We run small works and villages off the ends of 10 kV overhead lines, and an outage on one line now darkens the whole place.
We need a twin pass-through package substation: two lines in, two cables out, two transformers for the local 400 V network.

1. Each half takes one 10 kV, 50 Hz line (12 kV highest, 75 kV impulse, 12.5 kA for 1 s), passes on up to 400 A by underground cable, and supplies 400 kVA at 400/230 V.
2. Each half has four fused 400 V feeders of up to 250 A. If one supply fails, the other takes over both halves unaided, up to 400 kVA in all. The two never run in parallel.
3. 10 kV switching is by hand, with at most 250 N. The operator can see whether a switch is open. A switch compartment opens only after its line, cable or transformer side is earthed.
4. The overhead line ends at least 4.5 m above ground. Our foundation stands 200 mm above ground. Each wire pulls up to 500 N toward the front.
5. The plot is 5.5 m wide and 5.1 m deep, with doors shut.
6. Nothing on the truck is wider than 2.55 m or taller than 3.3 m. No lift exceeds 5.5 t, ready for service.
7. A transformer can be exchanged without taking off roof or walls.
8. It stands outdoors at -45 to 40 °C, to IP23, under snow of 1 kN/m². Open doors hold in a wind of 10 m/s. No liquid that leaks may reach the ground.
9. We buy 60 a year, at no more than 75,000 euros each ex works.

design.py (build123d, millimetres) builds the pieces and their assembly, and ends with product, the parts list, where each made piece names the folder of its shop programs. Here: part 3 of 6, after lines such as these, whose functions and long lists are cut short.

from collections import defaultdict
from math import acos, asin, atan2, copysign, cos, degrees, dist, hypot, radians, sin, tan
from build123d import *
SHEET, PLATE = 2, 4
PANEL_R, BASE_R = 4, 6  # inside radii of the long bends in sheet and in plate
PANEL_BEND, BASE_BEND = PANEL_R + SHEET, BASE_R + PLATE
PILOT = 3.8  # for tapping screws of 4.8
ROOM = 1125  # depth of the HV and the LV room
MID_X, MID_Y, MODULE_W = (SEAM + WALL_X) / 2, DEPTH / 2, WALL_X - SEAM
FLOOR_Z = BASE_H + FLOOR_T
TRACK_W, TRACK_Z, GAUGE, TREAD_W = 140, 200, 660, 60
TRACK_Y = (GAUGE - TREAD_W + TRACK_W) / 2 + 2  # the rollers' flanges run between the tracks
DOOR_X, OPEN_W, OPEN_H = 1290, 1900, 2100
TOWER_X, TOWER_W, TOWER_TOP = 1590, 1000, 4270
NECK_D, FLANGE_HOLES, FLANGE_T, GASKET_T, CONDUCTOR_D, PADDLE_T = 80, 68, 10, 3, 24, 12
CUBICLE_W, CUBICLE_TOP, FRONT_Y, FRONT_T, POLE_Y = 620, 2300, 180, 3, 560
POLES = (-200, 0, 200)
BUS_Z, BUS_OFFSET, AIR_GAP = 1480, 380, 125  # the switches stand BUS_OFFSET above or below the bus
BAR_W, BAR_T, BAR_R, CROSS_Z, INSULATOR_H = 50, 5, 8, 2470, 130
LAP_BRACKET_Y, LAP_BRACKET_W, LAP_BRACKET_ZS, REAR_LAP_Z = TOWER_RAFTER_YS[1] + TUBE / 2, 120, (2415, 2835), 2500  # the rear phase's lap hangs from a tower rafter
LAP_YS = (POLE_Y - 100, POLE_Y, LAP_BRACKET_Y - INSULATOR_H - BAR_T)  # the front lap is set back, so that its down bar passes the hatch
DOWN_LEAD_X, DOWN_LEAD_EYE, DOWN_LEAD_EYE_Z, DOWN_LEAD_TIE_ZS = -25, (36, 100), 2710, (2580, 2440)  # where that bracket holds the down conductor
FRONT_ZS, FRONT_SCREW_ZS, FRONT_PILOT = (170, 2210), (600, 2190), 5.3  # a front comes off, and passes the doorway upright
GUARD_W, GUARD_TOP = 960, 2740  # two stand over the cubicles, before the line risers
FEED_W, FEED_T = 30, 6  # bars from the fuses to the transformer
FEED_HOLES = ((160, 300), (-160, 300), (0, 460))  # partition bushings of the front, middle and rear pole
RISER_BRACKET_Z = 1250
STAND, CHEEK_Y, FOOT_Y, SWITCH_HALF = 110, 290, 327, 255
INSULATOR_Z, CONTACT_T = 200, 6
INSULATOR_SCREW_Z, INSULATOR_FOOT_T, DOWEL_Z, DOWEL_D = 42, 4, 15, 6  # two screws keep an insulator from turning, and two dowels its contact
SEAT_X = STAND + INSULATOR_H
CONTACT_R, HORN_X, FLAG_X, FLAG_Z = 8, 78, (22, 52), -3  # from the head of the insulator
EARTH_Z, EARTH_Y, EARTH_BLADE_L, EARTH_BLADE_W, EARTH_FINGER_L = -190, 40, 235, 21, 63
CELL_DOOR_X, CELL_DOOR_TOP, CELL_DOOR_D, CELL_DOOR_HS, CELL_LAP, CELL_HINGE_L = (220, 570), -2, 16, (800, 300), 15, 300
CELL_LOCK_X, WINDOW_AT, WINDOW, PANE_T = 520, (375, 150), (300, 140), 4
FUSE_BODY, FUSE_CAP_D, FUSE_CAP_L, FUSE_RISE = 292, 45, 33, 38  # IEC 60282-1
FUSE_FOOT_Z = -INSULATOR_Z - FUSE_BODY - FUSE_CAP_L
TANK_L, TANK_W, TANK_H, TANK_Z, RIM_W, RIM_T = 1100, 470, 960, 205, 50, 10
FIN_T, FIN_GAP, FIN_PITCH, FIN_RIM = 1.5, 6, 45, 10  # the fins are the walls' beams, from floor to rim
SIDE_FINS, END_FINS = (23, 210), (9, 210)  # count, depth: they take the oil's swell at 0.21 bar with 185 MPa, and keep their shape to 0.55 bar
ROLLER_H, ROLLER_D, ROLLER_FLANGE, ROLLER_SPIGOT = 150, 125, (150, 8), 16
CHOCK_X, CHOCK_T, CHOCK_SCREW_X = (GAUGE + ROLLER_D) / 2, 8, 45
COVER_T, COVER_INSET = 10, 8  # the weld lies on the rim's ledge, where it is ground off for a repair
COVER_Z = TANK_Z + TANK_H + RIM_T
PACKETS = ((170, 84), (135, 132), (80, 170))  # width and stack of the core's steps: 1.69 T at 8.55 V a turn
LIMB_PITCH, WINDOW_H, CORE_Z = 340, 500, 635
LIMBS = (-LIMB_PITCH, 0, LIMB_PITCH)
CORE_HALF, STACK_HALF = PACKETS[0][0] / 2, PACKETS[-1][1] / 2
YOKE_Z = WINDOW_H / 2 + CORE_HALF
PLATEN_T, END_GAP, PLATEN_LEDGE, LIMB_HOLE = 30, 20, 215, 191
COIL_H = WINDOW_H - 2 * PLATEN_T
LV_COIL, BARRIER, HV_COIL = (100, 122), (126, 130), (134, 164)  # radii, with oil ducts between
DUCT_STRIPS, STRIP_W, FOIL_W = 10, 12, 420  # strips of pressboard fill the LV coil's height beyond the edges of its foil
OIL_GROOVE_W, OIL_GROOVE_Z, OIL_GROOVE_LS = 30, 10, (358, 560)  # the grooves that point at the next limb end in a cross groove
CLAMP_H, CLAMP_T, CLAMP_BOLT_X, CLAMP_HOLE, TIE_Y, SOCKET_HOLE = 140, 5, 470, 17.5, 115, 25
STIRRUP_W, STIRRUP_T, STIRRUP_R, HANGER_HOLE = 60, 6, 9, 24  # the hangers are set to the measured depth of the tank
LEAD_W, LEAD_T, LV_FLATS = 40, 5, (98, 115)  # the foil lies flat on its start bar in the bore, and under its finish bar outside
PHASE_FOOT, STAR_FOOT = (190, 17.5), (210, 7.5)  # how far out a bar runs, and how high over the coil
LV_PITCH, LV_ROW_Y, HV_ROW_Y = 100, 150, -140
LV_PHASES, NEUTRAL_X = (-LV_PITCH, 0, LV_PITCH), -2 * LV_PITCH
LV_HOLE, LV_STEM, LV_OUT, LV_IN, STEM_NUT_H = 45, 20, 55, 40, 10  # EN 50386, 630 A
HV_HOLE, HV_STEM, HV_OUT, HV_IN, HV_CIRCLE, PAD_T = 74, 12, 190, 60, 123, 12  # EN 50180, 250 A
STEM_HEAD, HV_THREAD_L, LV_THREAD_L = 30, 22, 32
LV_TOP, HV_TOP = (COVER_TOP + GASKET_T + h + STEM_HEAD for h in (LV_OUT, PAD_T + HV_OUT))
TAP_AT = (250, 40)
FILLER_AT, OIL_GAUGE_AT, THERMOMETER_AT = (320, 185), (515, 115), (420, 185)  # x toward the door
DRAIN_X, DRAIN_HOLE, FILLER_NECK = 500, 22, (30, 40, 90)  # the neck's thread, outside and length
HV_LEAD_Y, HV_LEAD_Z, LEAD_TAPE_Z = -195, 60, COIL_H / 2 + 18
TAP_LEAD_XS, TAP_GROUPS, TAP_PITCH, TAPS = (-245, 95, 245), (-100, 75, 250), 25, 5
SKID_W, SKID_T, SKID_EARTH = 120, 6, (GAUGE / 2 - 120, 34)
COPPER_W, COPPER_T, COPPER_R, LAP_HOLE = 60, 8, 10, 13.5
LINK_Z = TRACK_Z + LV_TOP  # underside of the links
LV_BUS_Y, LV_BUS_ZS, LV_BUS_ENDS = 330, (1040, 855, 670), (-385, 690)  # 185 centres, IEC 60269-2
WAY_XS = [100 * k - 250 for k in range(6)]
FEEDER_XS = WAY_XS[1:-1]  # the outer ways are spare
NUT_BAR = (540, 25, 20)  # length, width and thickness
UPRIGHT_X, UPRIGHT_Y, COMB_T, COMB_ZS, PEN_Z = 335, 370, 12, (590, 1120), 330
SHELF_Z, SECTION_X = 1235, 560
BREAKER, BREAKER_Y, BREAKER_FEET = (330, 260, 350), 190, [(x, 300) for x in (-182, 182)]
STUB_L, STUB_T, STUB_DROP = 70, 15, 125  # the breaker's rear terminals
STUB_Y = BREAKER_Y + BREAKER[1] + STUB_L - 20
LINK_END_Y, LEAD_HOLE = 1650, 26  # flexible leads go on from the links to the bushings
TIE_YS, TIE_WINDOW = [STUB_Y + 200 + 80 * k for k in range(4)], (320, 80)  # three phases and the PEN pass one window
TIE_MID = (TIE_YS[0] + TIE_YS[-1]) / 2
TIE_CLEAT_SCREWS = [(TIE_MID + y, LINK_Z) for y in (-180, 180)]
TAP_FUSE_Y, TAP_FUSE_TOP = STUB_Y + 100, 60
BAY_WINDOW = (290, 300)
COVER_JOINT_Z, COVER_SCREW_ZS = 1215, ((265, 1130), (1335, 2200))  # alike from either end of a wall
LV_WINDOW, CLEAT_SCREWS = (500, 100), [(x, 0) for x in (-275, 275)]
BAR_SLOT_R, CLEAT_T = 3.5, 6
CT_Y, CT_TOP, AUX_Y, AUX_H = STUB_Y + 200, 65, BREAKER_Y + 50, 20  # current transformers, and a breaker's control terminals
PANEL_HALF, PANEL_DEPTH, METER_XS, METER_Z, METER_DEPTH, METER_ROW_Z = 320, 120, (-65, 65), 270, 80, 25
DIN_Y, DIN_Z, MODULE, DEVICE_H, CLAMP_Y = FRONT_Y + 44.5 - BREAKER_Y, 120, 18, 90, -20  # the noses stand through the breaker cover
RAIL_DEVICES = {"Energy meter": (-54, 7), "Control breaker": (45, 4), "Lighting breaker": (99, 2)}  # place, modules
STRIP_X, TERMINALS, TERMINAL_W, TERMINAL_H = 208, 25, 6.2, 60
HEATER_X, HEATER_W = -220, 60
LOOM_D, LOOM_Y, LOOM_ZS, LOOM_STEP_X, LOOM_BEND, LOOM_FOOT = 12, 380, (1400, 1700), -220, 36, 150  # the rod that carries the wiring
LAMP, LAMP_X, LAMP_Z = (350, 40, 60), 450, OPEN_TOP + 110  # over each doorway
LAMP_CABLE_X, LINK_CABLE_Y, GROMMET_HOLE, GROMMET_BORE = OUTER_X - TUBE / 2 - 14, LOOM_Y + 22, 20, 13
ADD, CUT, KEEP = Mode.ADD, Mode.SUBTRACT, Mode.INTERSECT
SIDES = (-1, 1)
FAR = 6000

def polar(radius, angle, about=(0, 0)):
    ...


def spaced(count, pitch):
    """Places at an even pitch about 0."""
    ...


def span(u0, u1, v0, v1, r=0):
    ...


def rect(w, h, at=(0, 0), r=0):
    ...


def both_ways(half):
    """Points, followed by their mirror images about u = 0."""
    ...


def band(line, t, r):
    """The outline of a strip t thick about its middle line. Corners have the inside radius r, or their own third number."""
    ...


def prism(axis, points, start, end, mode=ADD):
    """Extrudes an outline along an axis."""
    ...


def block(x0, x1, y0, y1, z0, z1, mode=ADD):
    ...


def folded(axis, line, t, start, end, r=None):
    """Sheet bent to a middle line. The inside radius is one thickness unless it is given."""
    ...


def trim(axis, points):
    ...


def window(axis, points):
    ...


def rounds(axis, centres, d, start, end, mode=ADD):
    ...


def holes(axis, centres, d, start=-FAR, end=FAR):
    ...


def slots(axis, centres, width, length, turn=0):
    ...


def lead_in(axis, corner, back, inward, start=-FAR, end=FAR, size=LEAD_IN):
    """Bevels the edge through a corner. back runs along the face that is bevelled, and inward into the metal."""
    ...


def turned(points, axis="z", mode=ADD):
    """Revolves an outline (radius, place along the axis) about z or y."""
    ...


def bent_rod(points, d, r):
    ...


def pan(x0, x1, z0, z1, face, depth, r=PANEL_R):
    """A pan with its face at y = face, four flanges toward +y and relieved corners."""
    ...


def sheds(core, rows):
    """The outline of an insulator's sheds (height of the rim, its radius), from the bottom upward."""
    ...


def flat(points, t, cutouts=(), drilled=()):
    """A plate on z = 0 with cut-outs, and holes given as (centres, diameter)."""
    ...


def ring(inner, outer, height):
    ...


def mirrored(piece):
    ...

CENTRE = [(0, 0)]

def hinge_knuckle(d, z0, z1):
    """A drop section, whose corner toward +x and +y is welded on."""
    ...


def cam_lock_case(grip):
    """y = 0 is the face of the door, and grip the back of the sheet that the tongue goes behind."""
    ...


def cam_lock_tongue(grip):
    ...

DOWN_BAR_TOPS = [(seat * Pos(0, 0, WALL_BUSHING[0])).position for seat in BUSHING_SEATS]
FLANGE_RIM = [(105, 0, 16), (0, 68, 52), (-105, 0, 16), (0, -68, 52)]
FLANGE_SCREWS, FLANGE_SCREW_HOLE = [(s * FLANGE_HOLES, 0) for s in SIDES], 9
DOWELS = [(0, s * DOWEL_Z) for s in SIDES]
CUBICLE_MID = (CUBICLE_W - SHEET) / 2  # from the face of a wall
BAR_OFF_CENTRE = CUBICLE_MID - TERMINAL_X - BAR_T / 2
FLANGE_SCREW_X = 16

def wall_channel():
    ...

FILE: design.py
def make_line_guard():
    """Keeps a hand at the lamp away from the line side, which is live with every switch open. Its screws earth it through toothed washers on bare seats."""
    x, h = (GUARD_W - SHEET) / 2, SHEET / 2
    with BuildPart() as part:
        folded("z", both_ways([(x, -20), (x, -h)]), SHEET, FRONT_SCREW_ZS[1] - 20, GUARD_TOP - PANEL_BEND, PANEL_R)
        folded("x", [(-h, GUARD_TOP - 2 * PANEL_BEND), (-h, GUARD_TOP - h), (-20, GUARD_TOP - h)], SHEET, PANEL_BEND - GUARD_W / 2, GUARD_W / 2 - PANEL_BEND, PANEL_R)
        holes("y", [(s * (u - GUARD_W / 2), FRONT_SCREW_ZS[1]) for u in spaced(4, CUBICLE_W)[2:] for s in SIDES], 9)
    return part.part


def make_inspection_window():
    return flat(rect(WINDOW[0] + 30, WINDOW[1] + 30, r=10), PANE_T)


def cubicle_door(height):
    with BuildPart() as part:
        pan(*CELL_DOOR_X, CELL_DOOR_TOP - height, CELL_DOOR_TOP, -CELL_DOOR_D, CELL_DOOR_D - 0.2, SHEET)
        holes("y", [(CELL_LOCK_X, CELL_DOOR_TOP - height / 2)], 22.4)
    return part.part


def make_feeder_door():
    return cubicle_door(CELL_DOOR_HS[0])


def make_incomer_door():
    return cubicle_door(CELL_DOOR_HS[1])


def make_long_hinge_pin():
    with BuildPart() as part:
        rounds("z", CENTRE, 7.9, -CELL_HINGE_L / 2, CELL_HINGE_L / 2)
        for s in SIDES:
            hinge_knuckle(CELL_DOOR_D, s * CELL_HINGE_L / 3, s * CELL_HINGE_L / 2)
    return part.part


def make_long_hinge_socket():
    with BuildPart() as part:
        hinge_knuckle(CELL_DOOR_D, -CELL_HINGE_L / 3, CELL_HINGE_L / 3 - 0.3)
        holes("z", CENTRE, 8)
    return part.part


def make_cubicle_lock_case():
    return cam_lock_case(CELL_DOOR_D + FRONT_T)


def make_cubicle_lock_tongue():
    return cam_lock_tongue(CELL_DOOR_D + FRONT_T)


def hv_busbar(half):
    """Down to the outgoing switch at one end, and up to the incoming one at the other."""
    hole = BUS_OFFSET - INSULATOR_Z
    with BuildPart() as part:
        folded("y", [(-half, -hole - 16), (-half, 0), (half, 0), (half, hole + 16)], BAR_T, -BAR_W / 2, BAR_W / 2, BAR_R)
        holes("x", [(0, s * hole) for s in SIDES], 11)
    return part.part


def make_right_hv_busbar():
    return hv_busbar(CUBICLE_W + BAR_OFF_CENTRE)


def make_left_hv_busbar():
    return hv_busbar(CUBICLE_W - BAR_OFF_CENTRE)


def angle_bar(rise, reach, landing=None, jog=0):
    way = copysign(1, reach)
    knee = reach - way * (2 * jog + 2 * BAR_W) if jog else reach
    with BuildPart() as part:
        folded("y", [(0, -16), (0, rise), (knee, rise)], BAR_T, -BAR_W / 2, BAR_W / 2, BAR_R)
        if jog:
            prism("z", band([(knee, 0), (knee + way * BAR_W, 0), (reach - way * BAR_W, jog), (reach, jog)], BAR_W, 30), rise - BAR_T / 2, rise + BAR_T / 2)
        holes("x", CENTRE, 11)
        if landing:
            holes("z", [(landing, jog)], 11)
    return part.part


def make_bus_tee():
    return angle_bar(BUS_OFFSET - INSULATOR_Z - BAR_T, 60)


def flag_bar(rise, landing):
    """Its head is folded sideways, into the plane of the rear down bar."""
    h, y = BAR_W / 2, LAP_YS[2] + BAR_T / 2 - POLE_Y - POLES[2]
    bend = y - BAR_T / 2 - BAR_R
    with BuildPart() as part:
        folded("z", [(0, bend - BAR_W), (0, y), (round(landing - h), y)], BAR_T, rise - h, rise + h, BAR_R)
        prism("x", [(-h, -16), (h, -16), (h, rise / 2), (bend, rise - h), (bend - BAR_W, rise - h), (-h, rise / 2)], -BAR_T / 2, BAR_T / 2)
        holes("x", CENTRE, 11)
        holes("y", [(landing, rise)], 11)
    return part.part


def line_riser(side, phase):
    """From the incoming switch up and over the cubicles to the foot of a down bar."""
    landing, start = side * (TOWER_X + DOWN_BAR_TOPS[phase].X - DOOR_X - CUBICLE_W) - BAR_OFF_CENTRE, BUS_Z + BUS_OFFSET + INSULATOR_Z
    if phase == 2:
        return flag_bar(REAR_LAP_Z - start, landing)
    return angle_bar(CROSS_Z - start, round(landing + copysign(BAR_W / 2, landing)), landing, LAP_YS[phase] - POLE_Y - POLES[phase])


def make_left_front_line_riser():
    return line_riser(-1, 0)


def make_left_middle_line_riser():
    return line_riser(-1, 1)


def make_left_rear_line_riser():
    return line_riser(-1, 2)


def make_right_front_line_riser():
    return line_riser(1, 0)


def make_right_middle_line_riser():
    return line_riser(1, 1)


def make_right_rear_line_riser():
    return line_riser(1, 2)


LAP_XS = [round(TOWER_X - DOOR_X + top.X) for top in DOWN_BAR_TOPS]  # where down bars and line risers meet, from the middle of the row


def make_line_bracket():
    """Lies across the middle cubicle. Its insulators carry the laps of the two long line risers."""
    top, front, rear, half = CROSS_Z - BAR_T / 2 - INSULATOR_H - PLATE / 2, LAP_YS[0] - 50, LAP_YS[1] + 50, CUBICLE_W / 2 + 30
    with BuildPart() as part:
        folded("x", [(front, CUBICLE_TOP - 100), (front, top), (rear, top), (rear, CUBICLE_TOP - 100)], PLATE, -half, half)
        for s in SIDES:  # its legs hang between the walls
            window("y", span(s * CUBICLE_MID, s * FAR, 0, CUBICLE_TOP))
        holes("z", [(LAP_XS[0], LAP_YS[0]), *[(s * LAP_XS[1], LAP_YS[1]) for s in SIDES]], 10)
    return part.part


def make_lap_bracket():
    """Carries the rear lap's insulator. The down conductor is threaded through its eye and tied behind its web, so it can't reach a bar even if the ties fail."""
    x = (LAP_BRACKET_W - PLATE) / 2
    with BuildPart() as part:
        folded("z", both_ways([(x, 40), (x, PLATE / 2)]), PLATE, *LAP_BRACKET_ZS)
        holes("y", [(0, REAR_LAP_Z)], 10)
        slots("y", [(DOWN_LEAD_X, DOWN_LEAD_EYE_Z)], *DOWN_LEAD_EYE, 90)
        slots("y", [(DOWN_LEAD_X + s * 9, z) for s in SIDES for z in DOWN_LEAD_TIE_ZS], 6, 18, 90)
    return part.part


def pole_bracket(stand, screws, poles=POLES):
    """Welded to a wall, with holes M10 for each pole."""
    h, y = PLATE / 2, max(poles) + screws[-1] + 50
    with BuildPart() as part:
        folded("z", [(0, -y), (stand - h, -y), (stand - h, y), (0, y)], PLATE, -35, 35)
        holes("x", [(pole + screw, 0) for pole in poles for screw in screws], 10)
    return part.part


def make_riser_bracket():
    return pole_bracket(STAND, [0], [x for x, _ in FEED_HOLES])


def make_cable_bracket():
    """Takes the cleats of the site's outgoing cables, plumb under their terminals."""
    return pole_bracket(SEAT_X, [-35, 35])


CLIP_T = 1.5


def make_fuse_clip():
    """For the 45 caps of IEC 60282-1."""
    belly = ((FUSE_CAP_D + CLIP_T) / 2 / cos(radians(35)), FUSE_RISE)
    neck, lip = polar(21, 235, belly), polar(21, 125, belly)
    half = [polar(12, 55, lip), (*lip, 3), (*belly, FUSE_CAP_D / 2), (*neck, 3), (neck[0], CLIP_T / 2, 3)]
    with BuildPart() as part:
        folded("z", [(p[1], p[0], *p[2:]) for p in both_ways(half)], CLIP_T, -16, 16)
        holes("x", CENTRE, 11)
    return part.part


def make_hv_fuse():
    body, end, cap = FUSE_BODY / 2, FUSE_BODY / 2 + FUSE_CAP_L, FUSE_CAP_D / 2
    with BuildPart() as part:
        turned([(0, -end), (cap, -end, 1), (cap, -body), (28, -body, 2), (28, body, 2), (cap, body), (cap, end, 1), (0, end)])
    return part.part


FEED_SEAT_Y, FEED_BUSHING = ROOM + PLATE, (-175, 190)  # the bushings' mounting face, and their terminal holes from there


def make_partition_bushing():
    """The two screws M8 of its flange are drawn in one with it"""
    (low, high), r = FEED_BUSHING, NECK_D / 2
    ribs = [p for z in (-115, -80, -45, 55, 90, 125) for p in ((r - 12, z - 12), (r, z - 3), (r, z + 3), (r - 12, z + 12))]
    with BuildPart() as part:
        prism("z", FLANGE_RIM, 0, FLANGE_T)
        fitted_screws(FLANGE_SCREWS, 8, -10, FLANGE_T)
        turned([(0, low + 30), (r - 12, low + 30), *ribs, (r - 12, high - 30), (0, high - 30)])
        prism("y", span(-FEED_W / 2, FEED_W / 2, low - 16, high + 16, 8), -PADDLE_T / 2, PADDLE_T / 2)
        holes("y", [(0, low), (0, high)], 10)
    return part.part


def make_bushing_plate():
    return flat(span(-285, 285, 195, 565, 10), PLATE, drilled=[(FEED_HOLES, NECK_D + 6), ([(x + s * FLANGE_HOLES, z) for x, z in FEED_HOLES for s in SIDES], 8)])


TAIL_X, TAIL_Z = SEAT_X - CUBICLE_MID, BUS_Z - BUS_OFFSET + FUSE_FOOT_Z  # the head of a lower fuse insulator


def fuse_tail(phase, bevelled=True):
    """From under a lower fuse clip to its partition bushing, with a flag for the lower earthing blade; x from the middle of the cubicle, y from the pole."""
    (x, z), start, (root, tip), wing = FEED_HOLES[phase], TAIL_X + FEED_T / 2, (TAIL_X + u for u in FLAG_X), (TAIL_Z - 60, TAIL_Z - 30)
    level, end, h, edge = z + (PADDLE_T + FEED_T) / 2, FEED_SEAT_Y + FEED_BUSHING[0] - POLE_Y - POLES[phase], FEED_W / 2, TAIL_Z - FLAG_Z
    with BuildPart() as part:
        folded("y", [(start, TAIL_Z + DOWEL_Z + 9), (start, level), ((start + x) / 2, level)], FEED_T, -h, h, 9)
        prism("z", band([((start + x) / 2, 0), (x, 0), (x, end + 16)], FEED_W, 5), level - FEED_T / 2, level + FEED_T / 2)
        folded("z", [(start, 0), (start, -EARTH_Y), (root, -EARTH_Y)], FEED_T, *wing, CONTACT_R)
        prism("y", [(root, wing[0]), (tip, wing[0], 6), (tip, edge, 6), (root, edge, 4)], -EARTH_Y - FEED_T / 2, FEED_T / 2 - EARTH_Y)
        holes("x", [(0, TAIL_Z)], 11)
        holes("x", [(u, TAIL_Z + v) for u, v in DOWELS], DOWEL_D)
        holes("z", [(x, end)], LAP_HOLE)
        for s in SIDES * bevelled:
            lead_in("x", (s * FEED_T / 2 - EARTH_Y, edge), (0, -1), (-s, 0), root, tip)
    return part.part


def make_front_fuse_tail():
    return fuse_tail(0)


def make_middle_fuse_tail():
    return fuse_tail(1)


def make_rear_fuse_tail():
    return fuse_tail(2)


def transformer_riser(phase, limb):
    """From a partition bushing up past its post insulator, and over to the transformer's HV bushing."""
    (x, z), start, end = FEED_HOLES[phase], FEED_SEAT_Y + FEED_BUSHING[1], MID_Y + HV_ROW_Y
    low, high, y = z + (PADDLE_T + FEED_T) / 2, TRACK_Z + HV_TOP + FEED_T / 2, ROOM + SEAT_X + FEED_T / 2
    with BuildPart() as part:
        folded("x", [(start - 16, low), (y, low), (y, high), (y + 60, high)], FEED_T, x - FEED_W / 2, x + FEED_W / 2, 9)
        prism("z", band([(x, y + 60), (x, y + 150), (limb, end - 150), (limb, end + 18)], FEED_W, 30), high - FEED_T / 2, high + FEED_T / 2)
        holes("z", [(x, start), (limb, end)], 11)
        holes("y", [(x, RISER_BRACKET_Z)], 11)
    return part.part


def make_right_transformer_riser():
    return transformer_riser(0, LIMB_PITCH)


def make_left_transformer_riser():
    return mirrored(make_right_transformer_riser())


def make_middle_transformer_riser():
    return transformer_riser(2, 0)


# ---------------------------------------------------------------- transformer
TANK_FLOOR_T = 5


def make_tank_floor():
    return flat(rect(TANK_L + 30, TANK_W + 30, r=10), TANK_FLOOR_T, drilled=[([(DRAIN_X, 0)], DRAIN_HOLE)])


def finned_wall(length, count, depth):
    first, high = (length - (count - 1) * FIN_PITCH) / 2, TANK_H - 2 * FIN_RIM
    with BuildPart() as part:
        block(0, length, 0, FIN_T, 0, TANK_H)
        with Locations(*[(first + k * FIN_PITCH, 0, TANK_H / 2) for k in range(count)]):
            Box(FIN_GAP + 2 * FIN_T, depth, high, align=(Align.CENTER, Align.MIN, Align.CENTER))
            Box(FIN_GAP, depth - FIN_T, high - 2 * FIN_T, align=(Align.CENTER, Align.MIN, Align.CENTER), mode=CUT)
    return part.part


def make_tank_side_wall():
    return finned_wall(TANK_L + 2 * FIN_T, *SIDE_FINS)


def make_tank_end_wall():
    return finned_wall(TANK_W, *END_FINS)


def tank_flange(width, t, cutouts=(), drilled=()):
    return flat(rect(TANK_L + 2 * width, TANK_W + 2 * width, r=15), t, cutouts, drilled)


def make_tank_rim():
    return tank_flange(RIM_W, RIM_T, [rect(TANK_L - 6, TANK_W - 6, r=5)])


def cover_fittings(side):
    """Filler, oil gauge and thermometer stand at the end that faces the door."""
    return [(side * x, y) for x, y in (FILLER_AT, OIL_GAUGE_AT, THERMOMETER_AT)]


def tank_cover(side):
    lv, hv, (filler, *gauges) = [(x, LV_ROW_Y) for x in (NEUTRAL_X, *LV_PHASES)], [(x, HV_ROW_Y) for x in LIMBS], cover_fittings(side)
    return tank_flange(RIM_W - COVER_INSET, COVER_T, drilled=[(lv, LV_HOLE), (hv, HV_HOLE), ([TAP_AT], 24.5), ([filler], FILLER_NECK[0]), (gauges, 24)])


def make_left_tank_cover():
    return tank_cover(-1)


def make_right_tank_cover():
    return tank_cover(1)


RING_SCREWS = [polar(HV_CIRCLE / 2, 45 + 90 * k) for k in range(4)]


def make_bushing_pad():
    """Seats the HV bushings and takes the screws of their clamp rings, EN 50180. It is welded round its edge and inside each bore."""
    return flat(rect(2 * LIMB_PITCH + 150, 150, r=20), PAD_T, drilled=[([(x, 0) for x in LIMBS], HV_HOLE), ([(x + u, v) for x in LIMBS for u, v in RING_SCREWS], 10)])


def make_skid():
    high, x = TANK_Z - TANK_FLOOR_T - ROLLER_H, (SKID_W - SKID_T) / 2
    with BuildPart() as part:
        folded("y", both_ways([(x, high), (x, SKID_T / 2)]), SKID_T, -GAUGE / 2 - 50, GAUGE / 2 + 50, 8)
        holes("z", [(0, s * GAUGE / 2) for s in SIDES], ROLLER_SPIGOT + 0.5)
        holes("x", [SKID_EARTH], 10)
    return part.part


def make_roller():
    """A flanged wheel in its fork. The spigot gives the gauge; the fork is squared against a rail and welded to the skid."""
    axle, (flange, t), fork = ROLLER_D / 2 - ROLLER_H, ROLLER_FLANGE, TREAD_W / 2 + ROLLER_FLANGE[1] + 6
    with BuildPart() as part:
        folded("x", both_ways([(fork, axle - 20), (fork, -3)]), 6, -30, 30)
        rounds("y", [(0, axle)], ROLLER_D, -TREAD_W / 2, TREAD_W / 2)
        rounds("y", [(0, axle)], flange, -TREAD_W / 2 - t, -TREAD_W / 2)
        rounds("y", [(0, axle)], 20, -fork - 6, fork + 6)
        rounds("z", CENTRE, ROLLER_SPIGOT, 0, SKID_T)
    return part.part


def make_wheel_chock():
    """Lies across both tracks. Its two horns stand against the treads, and hook over the skid to hold it down."""
    h, half, hook = CHOCK_T / 2, TRACK_Y + TRACK_W / 2 - 10, TANK_Z - TANK_FLOOR_T + 4 + CHOCK_T / 2
    with BuildPart() as part:
        folded("y", [(-45, hook), (h, hook), (h, h), (110, h)], CHOCK_T, -half, half, 10)
        window("z", span(-FAR, 30, TRACK_W / 2 - TRACK_Y - 4, TRACK_Y - TRACK_W / 2 + 4, 8))
        holes("z", [(CHOCK_SCREW_X, s * TRACK_Y) for s in SIDES], 13)
    return part.part


def make_drain_valve():
    """Its elbow is welded under the floor, and its capped outlet points along +x."""
    with BuildPart() as part:
        bent_rod([(0, 0, 0), (0, 0, -50), (110, 0, -50)], 32, 32)
        prism("x", [polar(24, 60 * k, (0, -50)) for k in range(6)], 90, 110)
        rounds("x", [(0, -50)], 40, 110, 150)
        holes("z", CENTRE, DRAIN_HOLE, -15, 0)
    return part.part


FILLER_THREAD_L = 22


def make_filler_neck():
    thread, outside, length = FILLER_NECK
    with BuildPart() as part:
        turned(span((thread - 1.5) / 2, outside / 2, 0, length))
        holes("z", CENTRE, thread, length - FILLER_THREAD_L, length)
    return part.part


def make_relief_valve():
    with BuildPart() as part:
        turned([(0, -18), (15, -18), (15, 0), (24, 0), (24, 12), (18, 12), (18, 25), (28, 25), (28, 55, 8), (0, 55)])
    return part.part


def make_oil_gauge():
    with BuildPart() as part:
        turned([(0, -80), (9, -80, 4), (9, -12), (12, -12), (12, 0), (22, 0), (22, 14), (16, 14), (16, 80, 10), (0, 80)])
    return part.part


def make_oil_thermometer():
    """Its dial looks along +x."""
    with BuildPart() as part:
        turned([(0, -100), (5, -100, 3), (5, -12), (12, -12), (12, 0), (18, 0), (18, 12), (7, 12), (7, 40), (0, 40)])
        rounds("x", [(0, 75)], 80, -10, 10)
        holes("x", [(0, 75)], 72, 8, FAR)
    return part.part


def make_lifting_lug():
    return flat(both_ways([(50, 0), (28, 85, 25)]), COVER_T, drilled=[([(0, 50)], 32)])


CLAMP_BOLT_Z = WINDOW_H / 2 + CLAMP_H / 2  # from the middle of the core
HANGER_DROP = COVER_Z - CORE_Z - CLAMP_BOLT_Z


def stirrup_line(drop):
    return both_ways([(STACK_HALF - STIRRUP_T / 2, -drop - STIRRUP_W / 2), (STACK_HALF - STIRRUP_T / 2, -STIRRUP_T / 2)])


def stirrup(drop, hole):
    """A U between two yoke clamps, which their bolt squeezes together with the yoke."""
    with BuildPart() as part:
        folded("x", stirrup_line(drop), STIRRUP_T, -STIRRUP_W / 2, STIRRUP_W / 2, STIRRUP_R)
        holes("y", [(0, -drop)], hole)
    return part.part


def make_core_hanger():
    return stirrup(HANGER_DROP, HANGER_HOLE)

def core_bar(axis, half):
    """The stepped section of limbs and yokes, with the sheets square to y."""
    for w, stack in PACKETS:
        prism(axis, rect(w, stack) if axis == "z" else rect(stack, w), -half, half)


def make_core_yoke():
    """The lower one as drawn: mitred at its ends, and notched for the middle limb."""
    with BuildPart() as part:
        core_bar("x", LIMB_PITCH + CORE_HALF)
        trim("y", both_ways([(LIMB_PITCH + CORE_HALF, -CORE_HALF), (LIMB_PITCH - CORE_HALF, CORE_HALF)]))
        window("y", [(0, 0), (CORE_HALF, CORE_HALF), (-CORE_HALF, CORE_HALF)])
    return part.part


def make_outer_core_limb():
    with BuildPart() as part:
        core_bar("z", YOKE_Z + CORE_HALF)
        trim("y", [(CORE_HALF, -YOKE_Z - CORE_HALF), (CORE_HALF, YOKE_Z + CORE_HALF), (-CORE_HALF, WINDOW_H / 2), (-CORE_HALF, -WINDOW_H / 2)])
    return part.part


def make_middle_core_limb():
    with BuildPart() as part:
        core_bar("z", YOKE_Z)
        trim("y", [(0, -YOKE_Z), (CORE_HALF, -WINDOW_H / 2), (CORE_HALF, WINDOW_H / 2), (0, YOKE_Z), (-CORE_HALF, WINDOW_H / 2), (-CORE_HALF, -WINDOW_H / 2)])
    return part.part


def yoke_clamp(height):
    """Its flange toward -z presses the platen."""
    h, near = CLAMP_T / 2, (CLAMP_T - CLAMP_H) / 2
    far = near + height - CLAMP_T
    with BuildPart() as part:
        folded("x", [(55, near), (h, near), (h, far), (55, far)], CLAMP_T, -CLAMP_BOLT_X - 40, CLAMP_BOLT_X + 40)
        holes("y", [(s * CLAMP_BOLT_X, 0) for s in SIDES], CLAMP_HOLE)
        ties = [(s * LIMB_PITCH / 2, TIE_Y - STACK_HALF) for s in SIDES]
        holes("z", ties, 14)
        holes("z", ties, SOCKET_HOLE, 0, FAR)  # for the socket spanner
    return part.part


def make_yoke_clamp():
    return yoke_clamp(CLAMP_H)


def make_lower_yoke_clamp():
    """Stands on the tank's floor."""
    return yoke_clamp(CORE_Z - WINDOW_H / 2 - TANK_Z)


LEAD_GROOVE = (LEAD_W + 4, PHASE_FOOT[1] + LEAD_T / 2 + 2)  # width and floor
DUCT_ANGLES = [(k + 0.5) * 360 / DUCT_STRIPS for k in range(DUCT_STRIPS // 2)]
OIL_GROOVES = [(x, angle, OIL_GROOVE_LS[30 < angle < 150]) for x in LIMBS for angle in DUCT_ANGLES] + [(s * LIMB_PITCH / 2, 90, OIL_GROOVE_LS[1]) for s in SIDES]


def make_coil_platen(recessed=True):
    """Presses the coils; the taller LV coils stand in its recesses. A groove leads from each oil duct out to its edge, deeper ones take the LV leads, and notches brace the HV leads."""
    half, centres = LIMB_PITCH + HV_COIL[1] + 1, [(x, 0) for x in LIMBS]
    with BuildPart() as part:
        prism("z", span(-half, half, -PLATEN_LEDGE, HV_COIL[1] + 1, 120), -END_GAP, PLATEN_T)
        holes("z", centres, LIMB_HOLE)
        holes("z", [(s * LIMB_PITCH / 2, e * TIE_Y) for s in SIDES for e in SIDES], 14)
        for x in (*LIMBS, *TAP_LEAD_XS):
            window("z", span(x - 10, x + 10, -FAR, HV_LEAD_Y + 10, 10))
        for x in LIMBS * recessed:
            holes("z", [(x, 0)], 2 * HV_COIL[0], -END_GAP, 0)
            block(x - LEAD_GROOVE[0] / 2, x + LEAD_GROOVE[0] / 2, 0, FAR, -END_GAP, LEAD_GROOVE[1], CUT)
        for x, angle, length in OIL_GROOVES * recessed:
            with Locations(Pos(x, 0, OIL_GROOVE_Z) * Rot(0, 0, angle)):
                Box(length, OIL_GROOVE_W, END_GAP + OIL_GROOVE_Z, align=(Align.CENTER, Align.CENTER, Align.MAX), mode=CUT)
    return part.part


def make_lv_winding():
    with BuildPart() as part:
        turned(span(*LV_COIL, 0, COIL_H))
        block(-LEAD_W / 2, LEAD_W / 2, *LV_FLATS, 0, COIL_H)
        window("z", span(-FAR, FAR, LV_FLATS[1], FAR))
    return part.part


def make_coil_barrier():
    """Wound with strips on both faces, which centre the coils and keep the oil ducts open."""
    with BuildPart() as part:
        turned(span(*BARRIER, 0, COIL_H))
        with PolarLocations(sum(BARRIER) / 2, DUCT_STRIPS):
            Box(HV_COIL[0] - LV_COIL[1] - 0.6, STRIP_W, COIL_H, align=(Align.CENTER, Align.CENTER, Align.MIN))
    return part.part


def make_hv_winding():
    return ring(*HV_COIL, COIL_H - 2 * END_GAP)


COIL_TOP, LEAD_HEAD_Z = CORE_Z + COIL_H / 2, COVER_Z - LV_IN - LEAD_T / 2


def lead_foot(x, start, foot):
    """A bar that is brazed across the whole width of one end of the foil, and bent out clear over the coil. Gives its upper end."""
    y, z = foot[0], COIL_TOP + foot[1]
    folded("x", [(start, CORE_Z - FOIL_W / 2), (start, z), (y, z), (y, z + 25)], LEAD_T, x - LEAD_W / 2, x + LEAD_W / 2)
    return y, z + 25


def lead_head(x, y):
    folded("x", [(y, LEAD_HEAD_Z - 25), (y, LEAD_HEAD_Z), (LV_ROW_Y - 24, LEAD_HEAD_Z)], LEAD_T, x - LEAD_W / 2, x + LEAD_W / 2)
    holes("z", [(x, LV_ROW_Y)], LV_STEM + 1, LEAD_HEAD_Z - LEAD_T, FAR)


def lv_lead(phase):
    """The start bar of a coil."""
    limb, bushing = LIMBS[phase], LV_PHASES[phase]
    with BuildPart() as part:
        y, z = lead_foot(limb, LV_FLATS[0] - LEAD_T / 2, PHASE_FOOT)
        prism("y", band([(limb, z), (limb, z + 30), (bushing, LEAD_HEAD_Z - 55), (bushing, LEAD_HEAD_Z - 25)], LEAD_W, 10), y - LEAD_T / 2, y + LEAD_T / 2)
        lead_head(bushing, y)
    return part.part


def make_right_lv_lead():
    return lv_lead(2)


def make_middle_lv_lead():
    return lv_lead(1)


def make_left_lv_lead():
    return mirrored(make_right_lv_lead())


def make_star_bar():
    """In one with the finish bars of the three coils."""
    with BuildPart() as part:
        for x in LIMBS:
            y, z = lead_foot(x, LV_FLATS[1] + LEAD_T / 2, STAR_FOOT)
        block(LIMBS[0] - LEAD_W / 2, LIMBS[2] + LEAD_W / 2, y - LEAD_T / 2, y + LEAD_T / 2, z, z + LEAD_W)
        block(NEUTRAL_X - LEAD_W / 2, NEUTRAL_X + LEAD_W / 2, y - LEAD_T / 2, y + LEAD_T / 2, z, LEAD_HEAD_Z - 25)
        lead_head(NEUTRAL_X, y)
    return part.part


def cover_bushing(stem, tip, outside, skirt, head_d, screw, depth):
    """Porcelain, gasket and stem, with the seat on z = 0."""
    seat = GASKET_T + outside
    turned([(0, tip), (stem / 2, tip), (stem / 2, skirt[0][1]), *skirt, (head_d / 2, seat), (head_d / 2, seat + STEM_HEAD, 2), (0, seat + STEM_HEAD)])
    holes("z", CENTRE, screw, seat + STEM_HEAD - depth, FAR)


def make_hv_bushing():
    """A ring with four screws clamps its flange from outside; they are drawn in one with it"""
    foot, ring_z = -PAD_T - COVER_T - HV_IN, (20, 26)
    skirt = [(HV_HOLE / 2 - 6, foot, 4), (HV_HOLE / 2 - 2, 0), (54, 0), (54, ring_z[0]), *[(72, z) for z in ring_z], (44, ring_z[1]), (34, 36, 6)]
    with BuildPart() as part:
        cover_bushing(HV_STEM, foot - 30, HV_OUT, [*skirt, *sheds(34, ((70, 68), (112, 68), (154, 68))), (30, GASKET_T + HV_OUT, 3)], 36, 10, HV_THREAD_L)
        fitted_screws(RING_SCREWS, 10, 2 - PAD_T, ring_z[1])
    return part.part


def make_lv_bushing():
    with BuildPart() as part:
        cover_bushing(LV_STEM, -COVER_T - LV_IN - 30, LV_OUT, [(35, 0), (35, 16, 3), (25, 25, 4), (38, 36, 3), (27, 48, 4), (27, GASKET_T + LV_OUT, 2)], 48, 12, LV_THREAD_L)
    return part.part


def make_lv_bushing_foot():
    """The inner porcelain with the brass nut that draws the bushing onto its gasket. A lead is clamped between this nut and a second one."""
    r, bore, nut = LV_HOLE / 2, LV_STEM / 2 + 0.5, STEM_NUT_H - COVER_T - LV_IN
    with BuildPart() as part:
        turned([(bore, nut), (r, nut, 2), (r + 10, -COVER_T - 14, 4), (r + 10, -COVER_T), (r - 1, -COVER_T), (r - 1, -1, 1), (bore, -1)])
        hexagon(24, nut - STEM_NUT_H, nut)
        holes("z", CENTRE, LV_STEM)
    return part.part


TAP_SLEEVE_Y, TAP_SLEEVE_Z = -40, -70


def make_tap_changer():
    """Hangs under the cover by its gland M24; z = 0 is the top of the cover. Each tap has a crimp sleeve."""
    with BuildPart() as part:
        block(TAP_GROUPS[0] - TAP_AT[0] - 80, TAP_GROUPS[2] - TAP_AT[0] + 80, -25, 25, TAP_SLEEVE_Z - 25, TAP_SLEEVE_Z + 25)
        rounds("y", [(x - TAP_AT[0] + u, TAP_SLEEVE_Z) for x in TAP_GROUPS for u in spaced(TAPS, TAP_PITCH)], 10, TAP_SLEEVE_Y, 0)
        turned([(0, TAP_SLEEVE_Z + 25), (24, TAP_SLEEVE_Z + 25), (24, -COVER_T), (12, -COVER_T), (12, 20), (0, 20)])
        holes("z", CENTRE, 12, -40, FAR)
    return part.part


def make_tap_knob():
    with BuildPart() as part:
        turned([(0, -40), (5.95, -40), (5.95, 20.2), (30, 20.2), (30, 34, 3), (0, 34)])
        prism("z", [(-30, -7, 3), (42, -3, 2), (42, 3, 2), (-30, 7, 3)], 30, 55)
    return part.part


# ---------------------------------------------------------------- LV board
ROW_HALF = 1.5 * CUBICLE_W


def board_wall(seam):
    with BuildPart() as part:
        wall_channel()
        holes("y", [(FLANGE_SCREW_X, z) for pair in COVER_SCREW_ZS for z in pair], FRONT_PILOT, 0, POLE_Y)
        if seam:
            window("x", rect(*TIE_WINDOW, (TIE_MID, LINK_Z), 10))
            holes("x", TIE_CLEAT_SCREWS, PILOT)
            holes("x", [(LINK_CABLE_Y, LOOM_ZS[1])], GROMMET_HOLE)
    return part.part


def make_board_end_wall():
    return board_wall(False)


def make_left_board_wall():
    return board_wall(True)


def make_right_board_wall():
    return mirrored(make_left_board_wall())


def make_breaker_shelf():
    h, rear = PLATE / 2, BREAKER_Y + BREAKER[1] - 22
    with BuildPart() as part:
        folded("x", [(BREAKER_Y, -36), (BREAKER_Y, -h), (rear, -h), (rear, -36)], PLATE, SHEET / 2 - ROW_HALF, ROW_HALF - SHEET / 2)
        holes("z", [(bay * SECTION_X + x, y) for bay in (-1, 0, 1) for x, y in BREAKER_FEET], 8)
    return part.part


def make_bus_upright():
    """A channel from the floor to the shelf, with its web toward the door. Either flange takes a bus support."""
    with BuildPart() as part:
        folded("z", both_ways([(23, 45), (23, PLATE / 2)]), PLATE, FLOOR_Z, SHELF_Z - PLATE)
        holes("x", [(27, z) for z in COMB_ZS], 8)
        holes("y", [(0, PEN_Z)], 10)
    return part.part


def bar_slot(w, h, at):
    """A slot that a bar fits between its flat sides; its ends are longer by the cutter's corners."""
    return rect(*[size + (2 * BAR_SLOT_R if size == COPPER_W else 0.4) for size in (w, h)], at, BAR_SLOT_R)


def make_bus_support():
    with BuildPart() as part:
        prism("x", span(LV_BUS_Y - 25, UPRIGHT_Y + 45, COMB_ZS[0] - 20, COMB_ZS[1] + 20, 6), -COMB_T / 2, COMB_T / 2)
        for z in LV_BUS_ZS:
            window("x", bar_slot(COPPER_T, COPPER_W, (LV_BUS_Y + COPPER_T / 2, z)))
        holes("x", [(UPRIGHT_Y + 27, z) for z in COMB_ZS], 9)
    return part.part


LV_BUS_HOLES = [bay + x for bay in (0, SECTION_X) for x in LV_PHASES] + WAY_XS
PEN_HALF, PEN_BOLT_X = UPRIGHT_X + 90, UPRIGHT_X + 65
PEN_HOLES = (-PEN_BOLT_X, *WAY_XS, PEN_BOLT_X)


def make_lv_busbar():
    """Drilled for the through bolts of the feeders, and of a dropper from any pole of either breaker."""
    return flat(span(*LV_BUS_ENDS, -COPPER_W / 2, COPPER_W / 2), COPPER_T, drilled=[([(x, 0) for x in LV_BUS_HOLES], LAP_HOLE)])


NUT_BAR_NOTCHES = [(x - COPPER_W / 2 - 2, x + COPPER_W / 2 + 2) for x in LV_PHASES]


def make_nut_bar():
    """Lies behind a busbar and across its incoming dropper, so that no bolt has its thread in copper."""
    length, w, t = NUT_BAR
    with BuildPart() as part:
        prism("z", rect(length, w), -t, 0)
        for notch in NUT_BAR_NOTCHES:
            window("y", span(*notch, -COPPER_T, 0))
        holes("z", [(x, 0) for x in (*WAY_XS, *LV_PHASES)], 12)
    return part.part


def make_pen_bar():
    return flat(rect(2 * PEN_HALF, COPPER_W), COPPER_T, drilled=[([(x, 0) for x in PEN_HOLES], LAP_HOLE), ([(s * UPRIGHT_X, 0) for s in SIDES], 11)])


def make_air_circuit_breaker():
    """In its cradle; y = 0 is the wall with the LV door, and z = 0 the shelf."""
    (w, d, h), top = BREAKER, LINK_Z - SHELF_Z
    with BuildPart() as part:
        block(-w / 2, w / 2, BREAKER_Y, BREAKER_Y + d, 0, h)
        block(-w / 2 - 32, w / 2 + 32, BREAKER_Y + 20, BREAKER_Y + d - 40, 0, 4)
        prism("y", rect(BAY_WINDOW[0] - 6, BAY_WINDOW[1] - 6, (0, h / 2), 8), BREAKER_Y - 35, BREAKER_Y)
        rounds("y", [(0, 230), (45, 230)], 28, BREAKER_Y - 41, BREAKER_Y)  # open and close
        prism("y", rect(22, 170, (105, 200), 6), BREAKER_Y - 47, BREAKER_Y)  # charging lever
        prism("y", rect(80, 170, (-85, 210), 3), 0, BREAKER_Y - 32, CUT)  # trip unit
        holes("y", [(0, 60)], 18, 0, BREAKER_Y)  # racking socket
        prism("z", rect(120, 30, (0, AUX_Y)), h, h + AUX_H)  # terminals of motor, coils and auxiliary contact
        for x in LV_PHASES:
            for z in (top - STUB_T, top - STUB_DROP):
                block(x - COPPER_W / 2, x + COPPER_W / 2, BREAKER_Y + d, BREAKER_Y + d + STUB_L, z, z + STUB_T)
        holes("z", [(x, STUB_Y) for x in LV_PHASES], 12)
        holes("z", BREAKER_FEET, 9)
    return part.part


def dropper_line(phase):
    """From under a breaker's lower terminal to the back of a busbar."""
    top, y, lap, z = LINK_Z - STUB_DROP - COPPER_T / 2, STUB_Y - 36, LV_BUS_Y + 1.5 * COPPER_T, LV_BUS_ZS[phase]
    return [(STUB_Y + 20, top), (y, top), (y, z + 75), (lap, z + 75), (lap, z - COPPER_W / 2)]


def dropper(phase):
    with BuildPart() as part:
        folded("x", dropper_line(phase), COPPER_T, -COPPER_W / 2, COPPER_W / 2, COPPER_R)
        holes("z", [(0, STUB_Y)], LAP_HOLE)
        holes("y", [(0, LV_BUS_ZS[phase])], LAP_HOLE)
    return part.part


def make_upper_dropper():
    return dropper(0)


def make_middle_dropper():
    return dropper(1)


def make_lower_dropper():
    return dropper(2)


LV_STEM_Y = MID_Y - LV_ROW_Y  # from the wall with the LV door
LINK_ENDS, LINK_MID = (STUB_Y - 40, LINK_END_Y), LINK_Z + COPPER_T / 2


def make_lv_link():
    return flat(span(-COPPER_W / 2, COPPER_W / 2, *LINK_ENDS), COPPER_T, drilled=[([(0, STUB_Y)], LAP_HOLE)])


def make_link_cleat():
    """Carries the three links and the neutral lead through one window, so that no steel closes round a single phase."""
    slots = [bar_slot(COPPER_W, COPPER_T, (x, 0)) for x in LV_PHASES]
    return flat(rect(LV_WINDOW[0] + 90, LV_WINDOW[1] + 40, r=6), CLEAT_T, slots, [(CLEAT_SCREWS, 5.5), ([(-NEUTRAL_X, 0)], LEAD_HOLE)])


def make_tie_cleat():
    """Shuts the window in the board's inner wall, and grips the four tie cables."""
    with BuildPart() as part:
        prism("x", rect(TIE_WINDOW[0] + 80, TIE_WINDOW[1] + 40, r=6), -CLEAT_T / 2, CLEAT_T / 2)
        holes("x", [(y - TIE_MID, 0) for y in TIE_YS], LEAD_HOLE)
        holes("x", [(y - TIE_MID, 0) for y, _ in TIE_CLEAT_SCREWS], 5.5)
    return part.part


def link_windows():
    for x in LV_PHASES:
        window("y", span(x - 30.5, x + 30.5, -COPPER_T / 2 - 3, COPPER_T / 2))


def make_tap_fuse():
    """Clamps onto the three links, so that no wire leaves a bar unfused."""
    with BuildPart() as part:
        prism("y", rect(2 * LV_PITCH + 76, 32, r=4), -14, 14)
        for x in LV_PHASES:
            prism("y", span(x - 12, x + 12, 0, TAP_FUSE_TOP, 2), -14, 14)
        rounds("y", [(x, 36) for x in LV_PHASES], 18, -26, 0)  # the carriers of the fuse links
        link_windows()
    return part.part


def make_current_transformer():
    with BuildPart() as part:
        prism("y", span(-LV_PITCH - 43, LV_PITCH + 43, -40, 55, 8), -22, 22)
        for x in LV_PHASES:
            prism("z", rect(44, 24, (x, 0)), 55, CT_TOP)  # secondary terminals
        link_windows()
    return part.part


FEEDER_H, FEEDER_BOLT_L, FEEDER_POLES = 660, 25, [z - LV_BUS_ZS[1] for z in LV_BUS_ZS]


def make_feeder_switch():
    """An upright switch-fuse strip, size 2; y = 0 is the face of the busbars. Its three captive bolts M12 are drawn in one with it"""
    levels = [(0, z) for z in FEEDER_POLES]
    with BuildPart() as part:
        block(-49.5, 49.5, -160, 0, -FEEDER_H / 2, FEEDER_H / 2)
        for z in FEEDER_POLES:
            prism("x", [(-160, z - 85), (-185, z - 75), (-185, z + 50), (-205, z + 60), (-205, z + 80), (-160, z + 85)], -42, 42)
        holes("y", levels, 34, -FAR, -12)
        rounds("y", levels, 12, 0, FEEDER_BOLT_L)
        for level in levels:
            prism("y", [polar(10.4, 60 * k, level) for k in range(6)], -20, -12)
        for s in SIDES:  # only its contact pads bear on the bars
            block(s * 25, s * 50, -14, 0, -FEEDER_H, FEEDER_H, CUT)
    return part.part


def lv_cover(z0, z1, screw_zs, cutouts):
    """Its long edges are folded outward. Four screws with toothed washers hold it on the flanges of both walls, and earth it on bare seats."""
    h = SHEET / 2
    with BuildPart() as part:
        folded("x", [(-18, z0 + h), (-h, z0 + h), (-h, z1 - h), (-18, z1 - h)], SHEET, PANEL_BEND - ROW_HALF, ROW_HALF - PANEL_BEND, PANEL_R)
        for cutout in cutouts:
            window("y", cutout)
        holes("y", [(s * (ROW_HALF - FLANGE_SCREW_X), z) for s in SIDES for z in screw_zs], 8)
    return part.part


def make_feeder_cover():
    return lv_cover(FLOOR_Z + 3, COVER_JOINT_Z - 1, COVER_SCREW_ZS[0], [rect(100 * len(FEEDER_XS) + 4, FEEDER_H + 4, (0, LV_BUS_ZS[1]))])


def breaker_cover(side):
    bay, noses = -side * SECTION_X, MODULE * sum(modules for _, modules in RAIL_DEVICES.values())
    breakers = [rect(*BAY_WINDOW, (x, SHELF_Z + BREAKER[2] / 2), 8) for x in (0, -bay)]
    return lv_cover(COVER_JOINT_Z + 1, CUBICLE_TOP - 50, COVER_SCREW_ZS[1], [*breakers, rect(noses + 2, 46, (bay, SHELF_Z + DIN_Z)), *[rect(100, 100, (bay + x, SHELF_Z + METER_Z), 4) for x in METER_XS]])


def make_left_breaker_cover():
    return breaker_cover(-1)


def make_right_breaker_cover():
    return breaker_cover(1)


def make_instrument_panel():
    """With the breaker cover off, a screwdriver reaches every terminal on the rail through its wide window."""
    h = SHEET / 2
    with BuildPart() as part:
        folded("z", both_ways([(PANEL_HALF - h, PANEL_DEPTH), (PANEL_HALF - h, h)]), SHEET, 0, BREAKER[2])
        for x in METER_XS:
            window("y", rect(92.4, 92.4, (x, METER_Z)))  # IEC 61554
        window("y", rect(2 * PANEL_HALF - 40, DEVICE_H + 50, (0, DIN_Z), 8))
    return part.part


LOOM_HALF = ROW_HALF - (SHEET + LOOM_D) / 2
LOOM_RAIL = [(-LOOM_HALF, 0, LOOM_ZS[0] - LOOM_FOOT), (-LOOM_HALF, 0, LOOM_ZS[0]), *[(LOOM_STEP_X, 0, z) for z in LOOM_ZS], (LOOM_HALF, 0, LOOM_ZS[1]), (LOOM_HALF, 0, LOOM_ZS[1] + LOOM_FOOT)]


def make_loom_rail():
    """From wall to wall, behind the instrument panel and over the breakers."""
    with BuildPart() as part:
        bent_rod(LOOM_RAIL, LOOM_D, LOOM_BEND)
    return part.part


def make_din_rail():
    """EN 60715, 35 x 7.5."""
    with BuildPart() as part:
        folded("x", [(v, u) for u, v in both_ways([(17.5, 0.5), (13, 0.5), (13, 7)])], 1, SHEET - PANEL_HALF, PANEL_HALF - SHEET, 0.8)
    return part.part


DIN_FOOT = [(16, 5), (16, 1.2), (17.65, 1.2), (17.65, 0)]  # EN 60715; y = 0 is the face of the rail's lips


def rail_body(length, half):
    prism("x", [(v, u) for u, v in both_ways(half + DIN_FOOT)], 0.1 - length / 2, length / 2 - 0.1)


def modular_device(name, toggle=True):
    modules, top = RAIL_DEVICES[name][1], DEVICE_H / 2
    with BuildPart() as part:
        rail_body(MODULE * modules, [(22.5, -62), (22.5, -44), (top, -44), (top, 5)])
        holes("y", [(x, s * (top - 10)) for x in spaced(modules, MODULE) for s in SIDES], 7, -44, -38)  # terminal screws
        if toggle:
            prism("y", rect(MODULE * modules - 8, 8, (0, 6), 2), -72, -62)
        else:
            prism("y", rect(70, 24, r=2), -62, -61, CUT)  # display
    return part.part


def make_energy_meter():
    return modular_device("Energy meter", toggle=False)


def make_control_breaker():
    return modular_device("Control breaker")


def make_lighting_breaker():
    return modular_device("Lighting breaker")


def make_terminal_strip():
    top = TERMINAL_H / 2
    with BuildPart() as part:
        rail_body(TERMINALS * TERMINAL_W, [(top - 8, -42), (top, -30), (top, 5)])
        rail_body(TERMINALS * TERMINAL_W + 18, [(22, -30), (22, 5)])  # end clamps
        holes("y", [(x, s * 15) for x in spaced(TERMINALS, TERMINAL_W) for s in SIDES], 4.4, -42, -36)  # terminal screws
    return part.part


def make_panel_heater():
    """Keeps the meters above their lowest working temperature."""
    top = DEVICE_H / 2
    with BuildPart() as part:
        rail_body(HEATER_W, [(top, -40), (top, 5)])
        for x in spaced(6, 9):
            window("z", span(x - 2, x + 2, -36, -26))  # flues
    return part.part


def panel_instrument():
    with BuildPart() as part:
        prism("y", rect(96, 96, r=3), -8, 0)
        prism("y", rect(91.8, 91.8), 0, METER_DEPTH - 15)
        for s in SIDES:
            prism("y", rect(84, 16, (0, s * METER_ROW_Z)), 0, METER_DEPTH)  # terminals
            prism("z", both_ways([(46.8, SHEET + 0.1), (45.5, 12)]), s * 30, s * 40)  # sprung barbs behind the panel
        prism("y", rect(72, 50, (0, 10)), -8, -7, CUT)
    return part.part


def make_panel_meter():
    return panel_instrument()


def make_transfer_relay():
    return panel_instrument()


def make_room_lamp():
    """y = 0 is the wall. Either end cap takes two cables."""
    length, deep, high = LAMP
    with BuildPart() as part:
        prism("x", [(0, -high / 2), (deep - 2, -high / 2, 25), (deep - 2, high / 2, 25), (0, high / 2)], -length / 2, length / 2)
        for s in SIDES:
            prism("x", span(0, deep, -high / 2, high / 2), s * (length / 2 - 45), s * length / 2)
        rounds("z", [(length / 2 - 22, deep / 2)], 16, -high / 2 - 4, 0)  # switch
    return part.part


def make_grommet():
    r, bore = GROMMET_HOLE / 2, GROMMET_BORE / 2
    with BuildPart() as part:
        turned([(bore, -4), (r - 0.5, -4), (r + 1.2, -1), (r + 1.2, 0), (r, 0), (r, SHEET), (r + 3, SHEET), (r + 3, SHEET + 3, 1.5), (bore, SHEET + 3)])
    return part.part


# ---------------------------------------------------------------- standard parts
HEXAGONS = {5: (8, 3.5, 4.7), 6: (10, 4, 5.2), 8: (13, 5.3, 6.8), 10: (16, 6.4, 8.4), 12: (18, 7.5, 10.8), 16: (24, 10, 14.8), 20: (30, 12.5, 18), 24: (36, 15, 12)}  # flats, head, nut


def hexagon(d, z0, z1, at=(0, 0)):
    prism("z", [polar(HEXAGONS[d][0] / 3 ** 0.5, 60 * k, at) for k in range(6)], z0, z1)


def fitted_screws(places, d, tip, seat):
    """Screws that come with a bought unit."""
    rounds("z", places, d, tip, seat)
    for place in places:
        hexagon(d, seat, seat + HEXAGONS[d][1], place)


def hex_bolt(d, length, washer=0, washer_d=None):
    """washer: the thickness of a captive washer."""
    with BuildPart() as part:
        rounds("z", CENTRE, d, -length, 0)
        if washer:
            rounds("z", CENTRE, washer_d or 2.3 * d, 0, washer)
        hexagon(d, washer, washer + HEXAGONS[d][1])
    return part.part


def hex_nut(d):
    with BuildPart() as part:
        hexagon(d, 0, HEXAGONS[d][2])
        holes("z", CENTRE, d)
    return part.part


def washer_nut(d, washer_d, washer):
    with BuildPart() as part:
        rounds("z", CENTRE, washer_d, 0, washer)
        hexagon(d, washer, washer + HEXAGONS[d][2])
        holes("z", CENTRE, d)
    return part.part


def rivet(d, grip):
    r, head = 0.875 * d, 0.6 * d
    with BuildPart() as part:
        turned([(0, head), (r, head, 0.55 * d), (r, 0), (d / 2, 0), (d / 2, -grip), (r, -grip), (r, -grip - head, 0.55 * d), (0, -grip - head)])
    return part.part


def make_chute_screw():
    return hex_bolt(5, 20, 1.2)


def make_cam_screw():
    return hex_bolt(6, 12, 1.5)


def make_front_screw():
    with BuildPart() as part:
        turned([(0, -16), (0.5, -16), (3.15, -11), (3.15, 0), (11, 0), (11, 2), (0, 2)])
        hexagon(6, 2, 2 + HEXAGONS[6][1])
    return part.part


def make_handle_screw():
    return hex_bolt(8, 12, 2, 30)
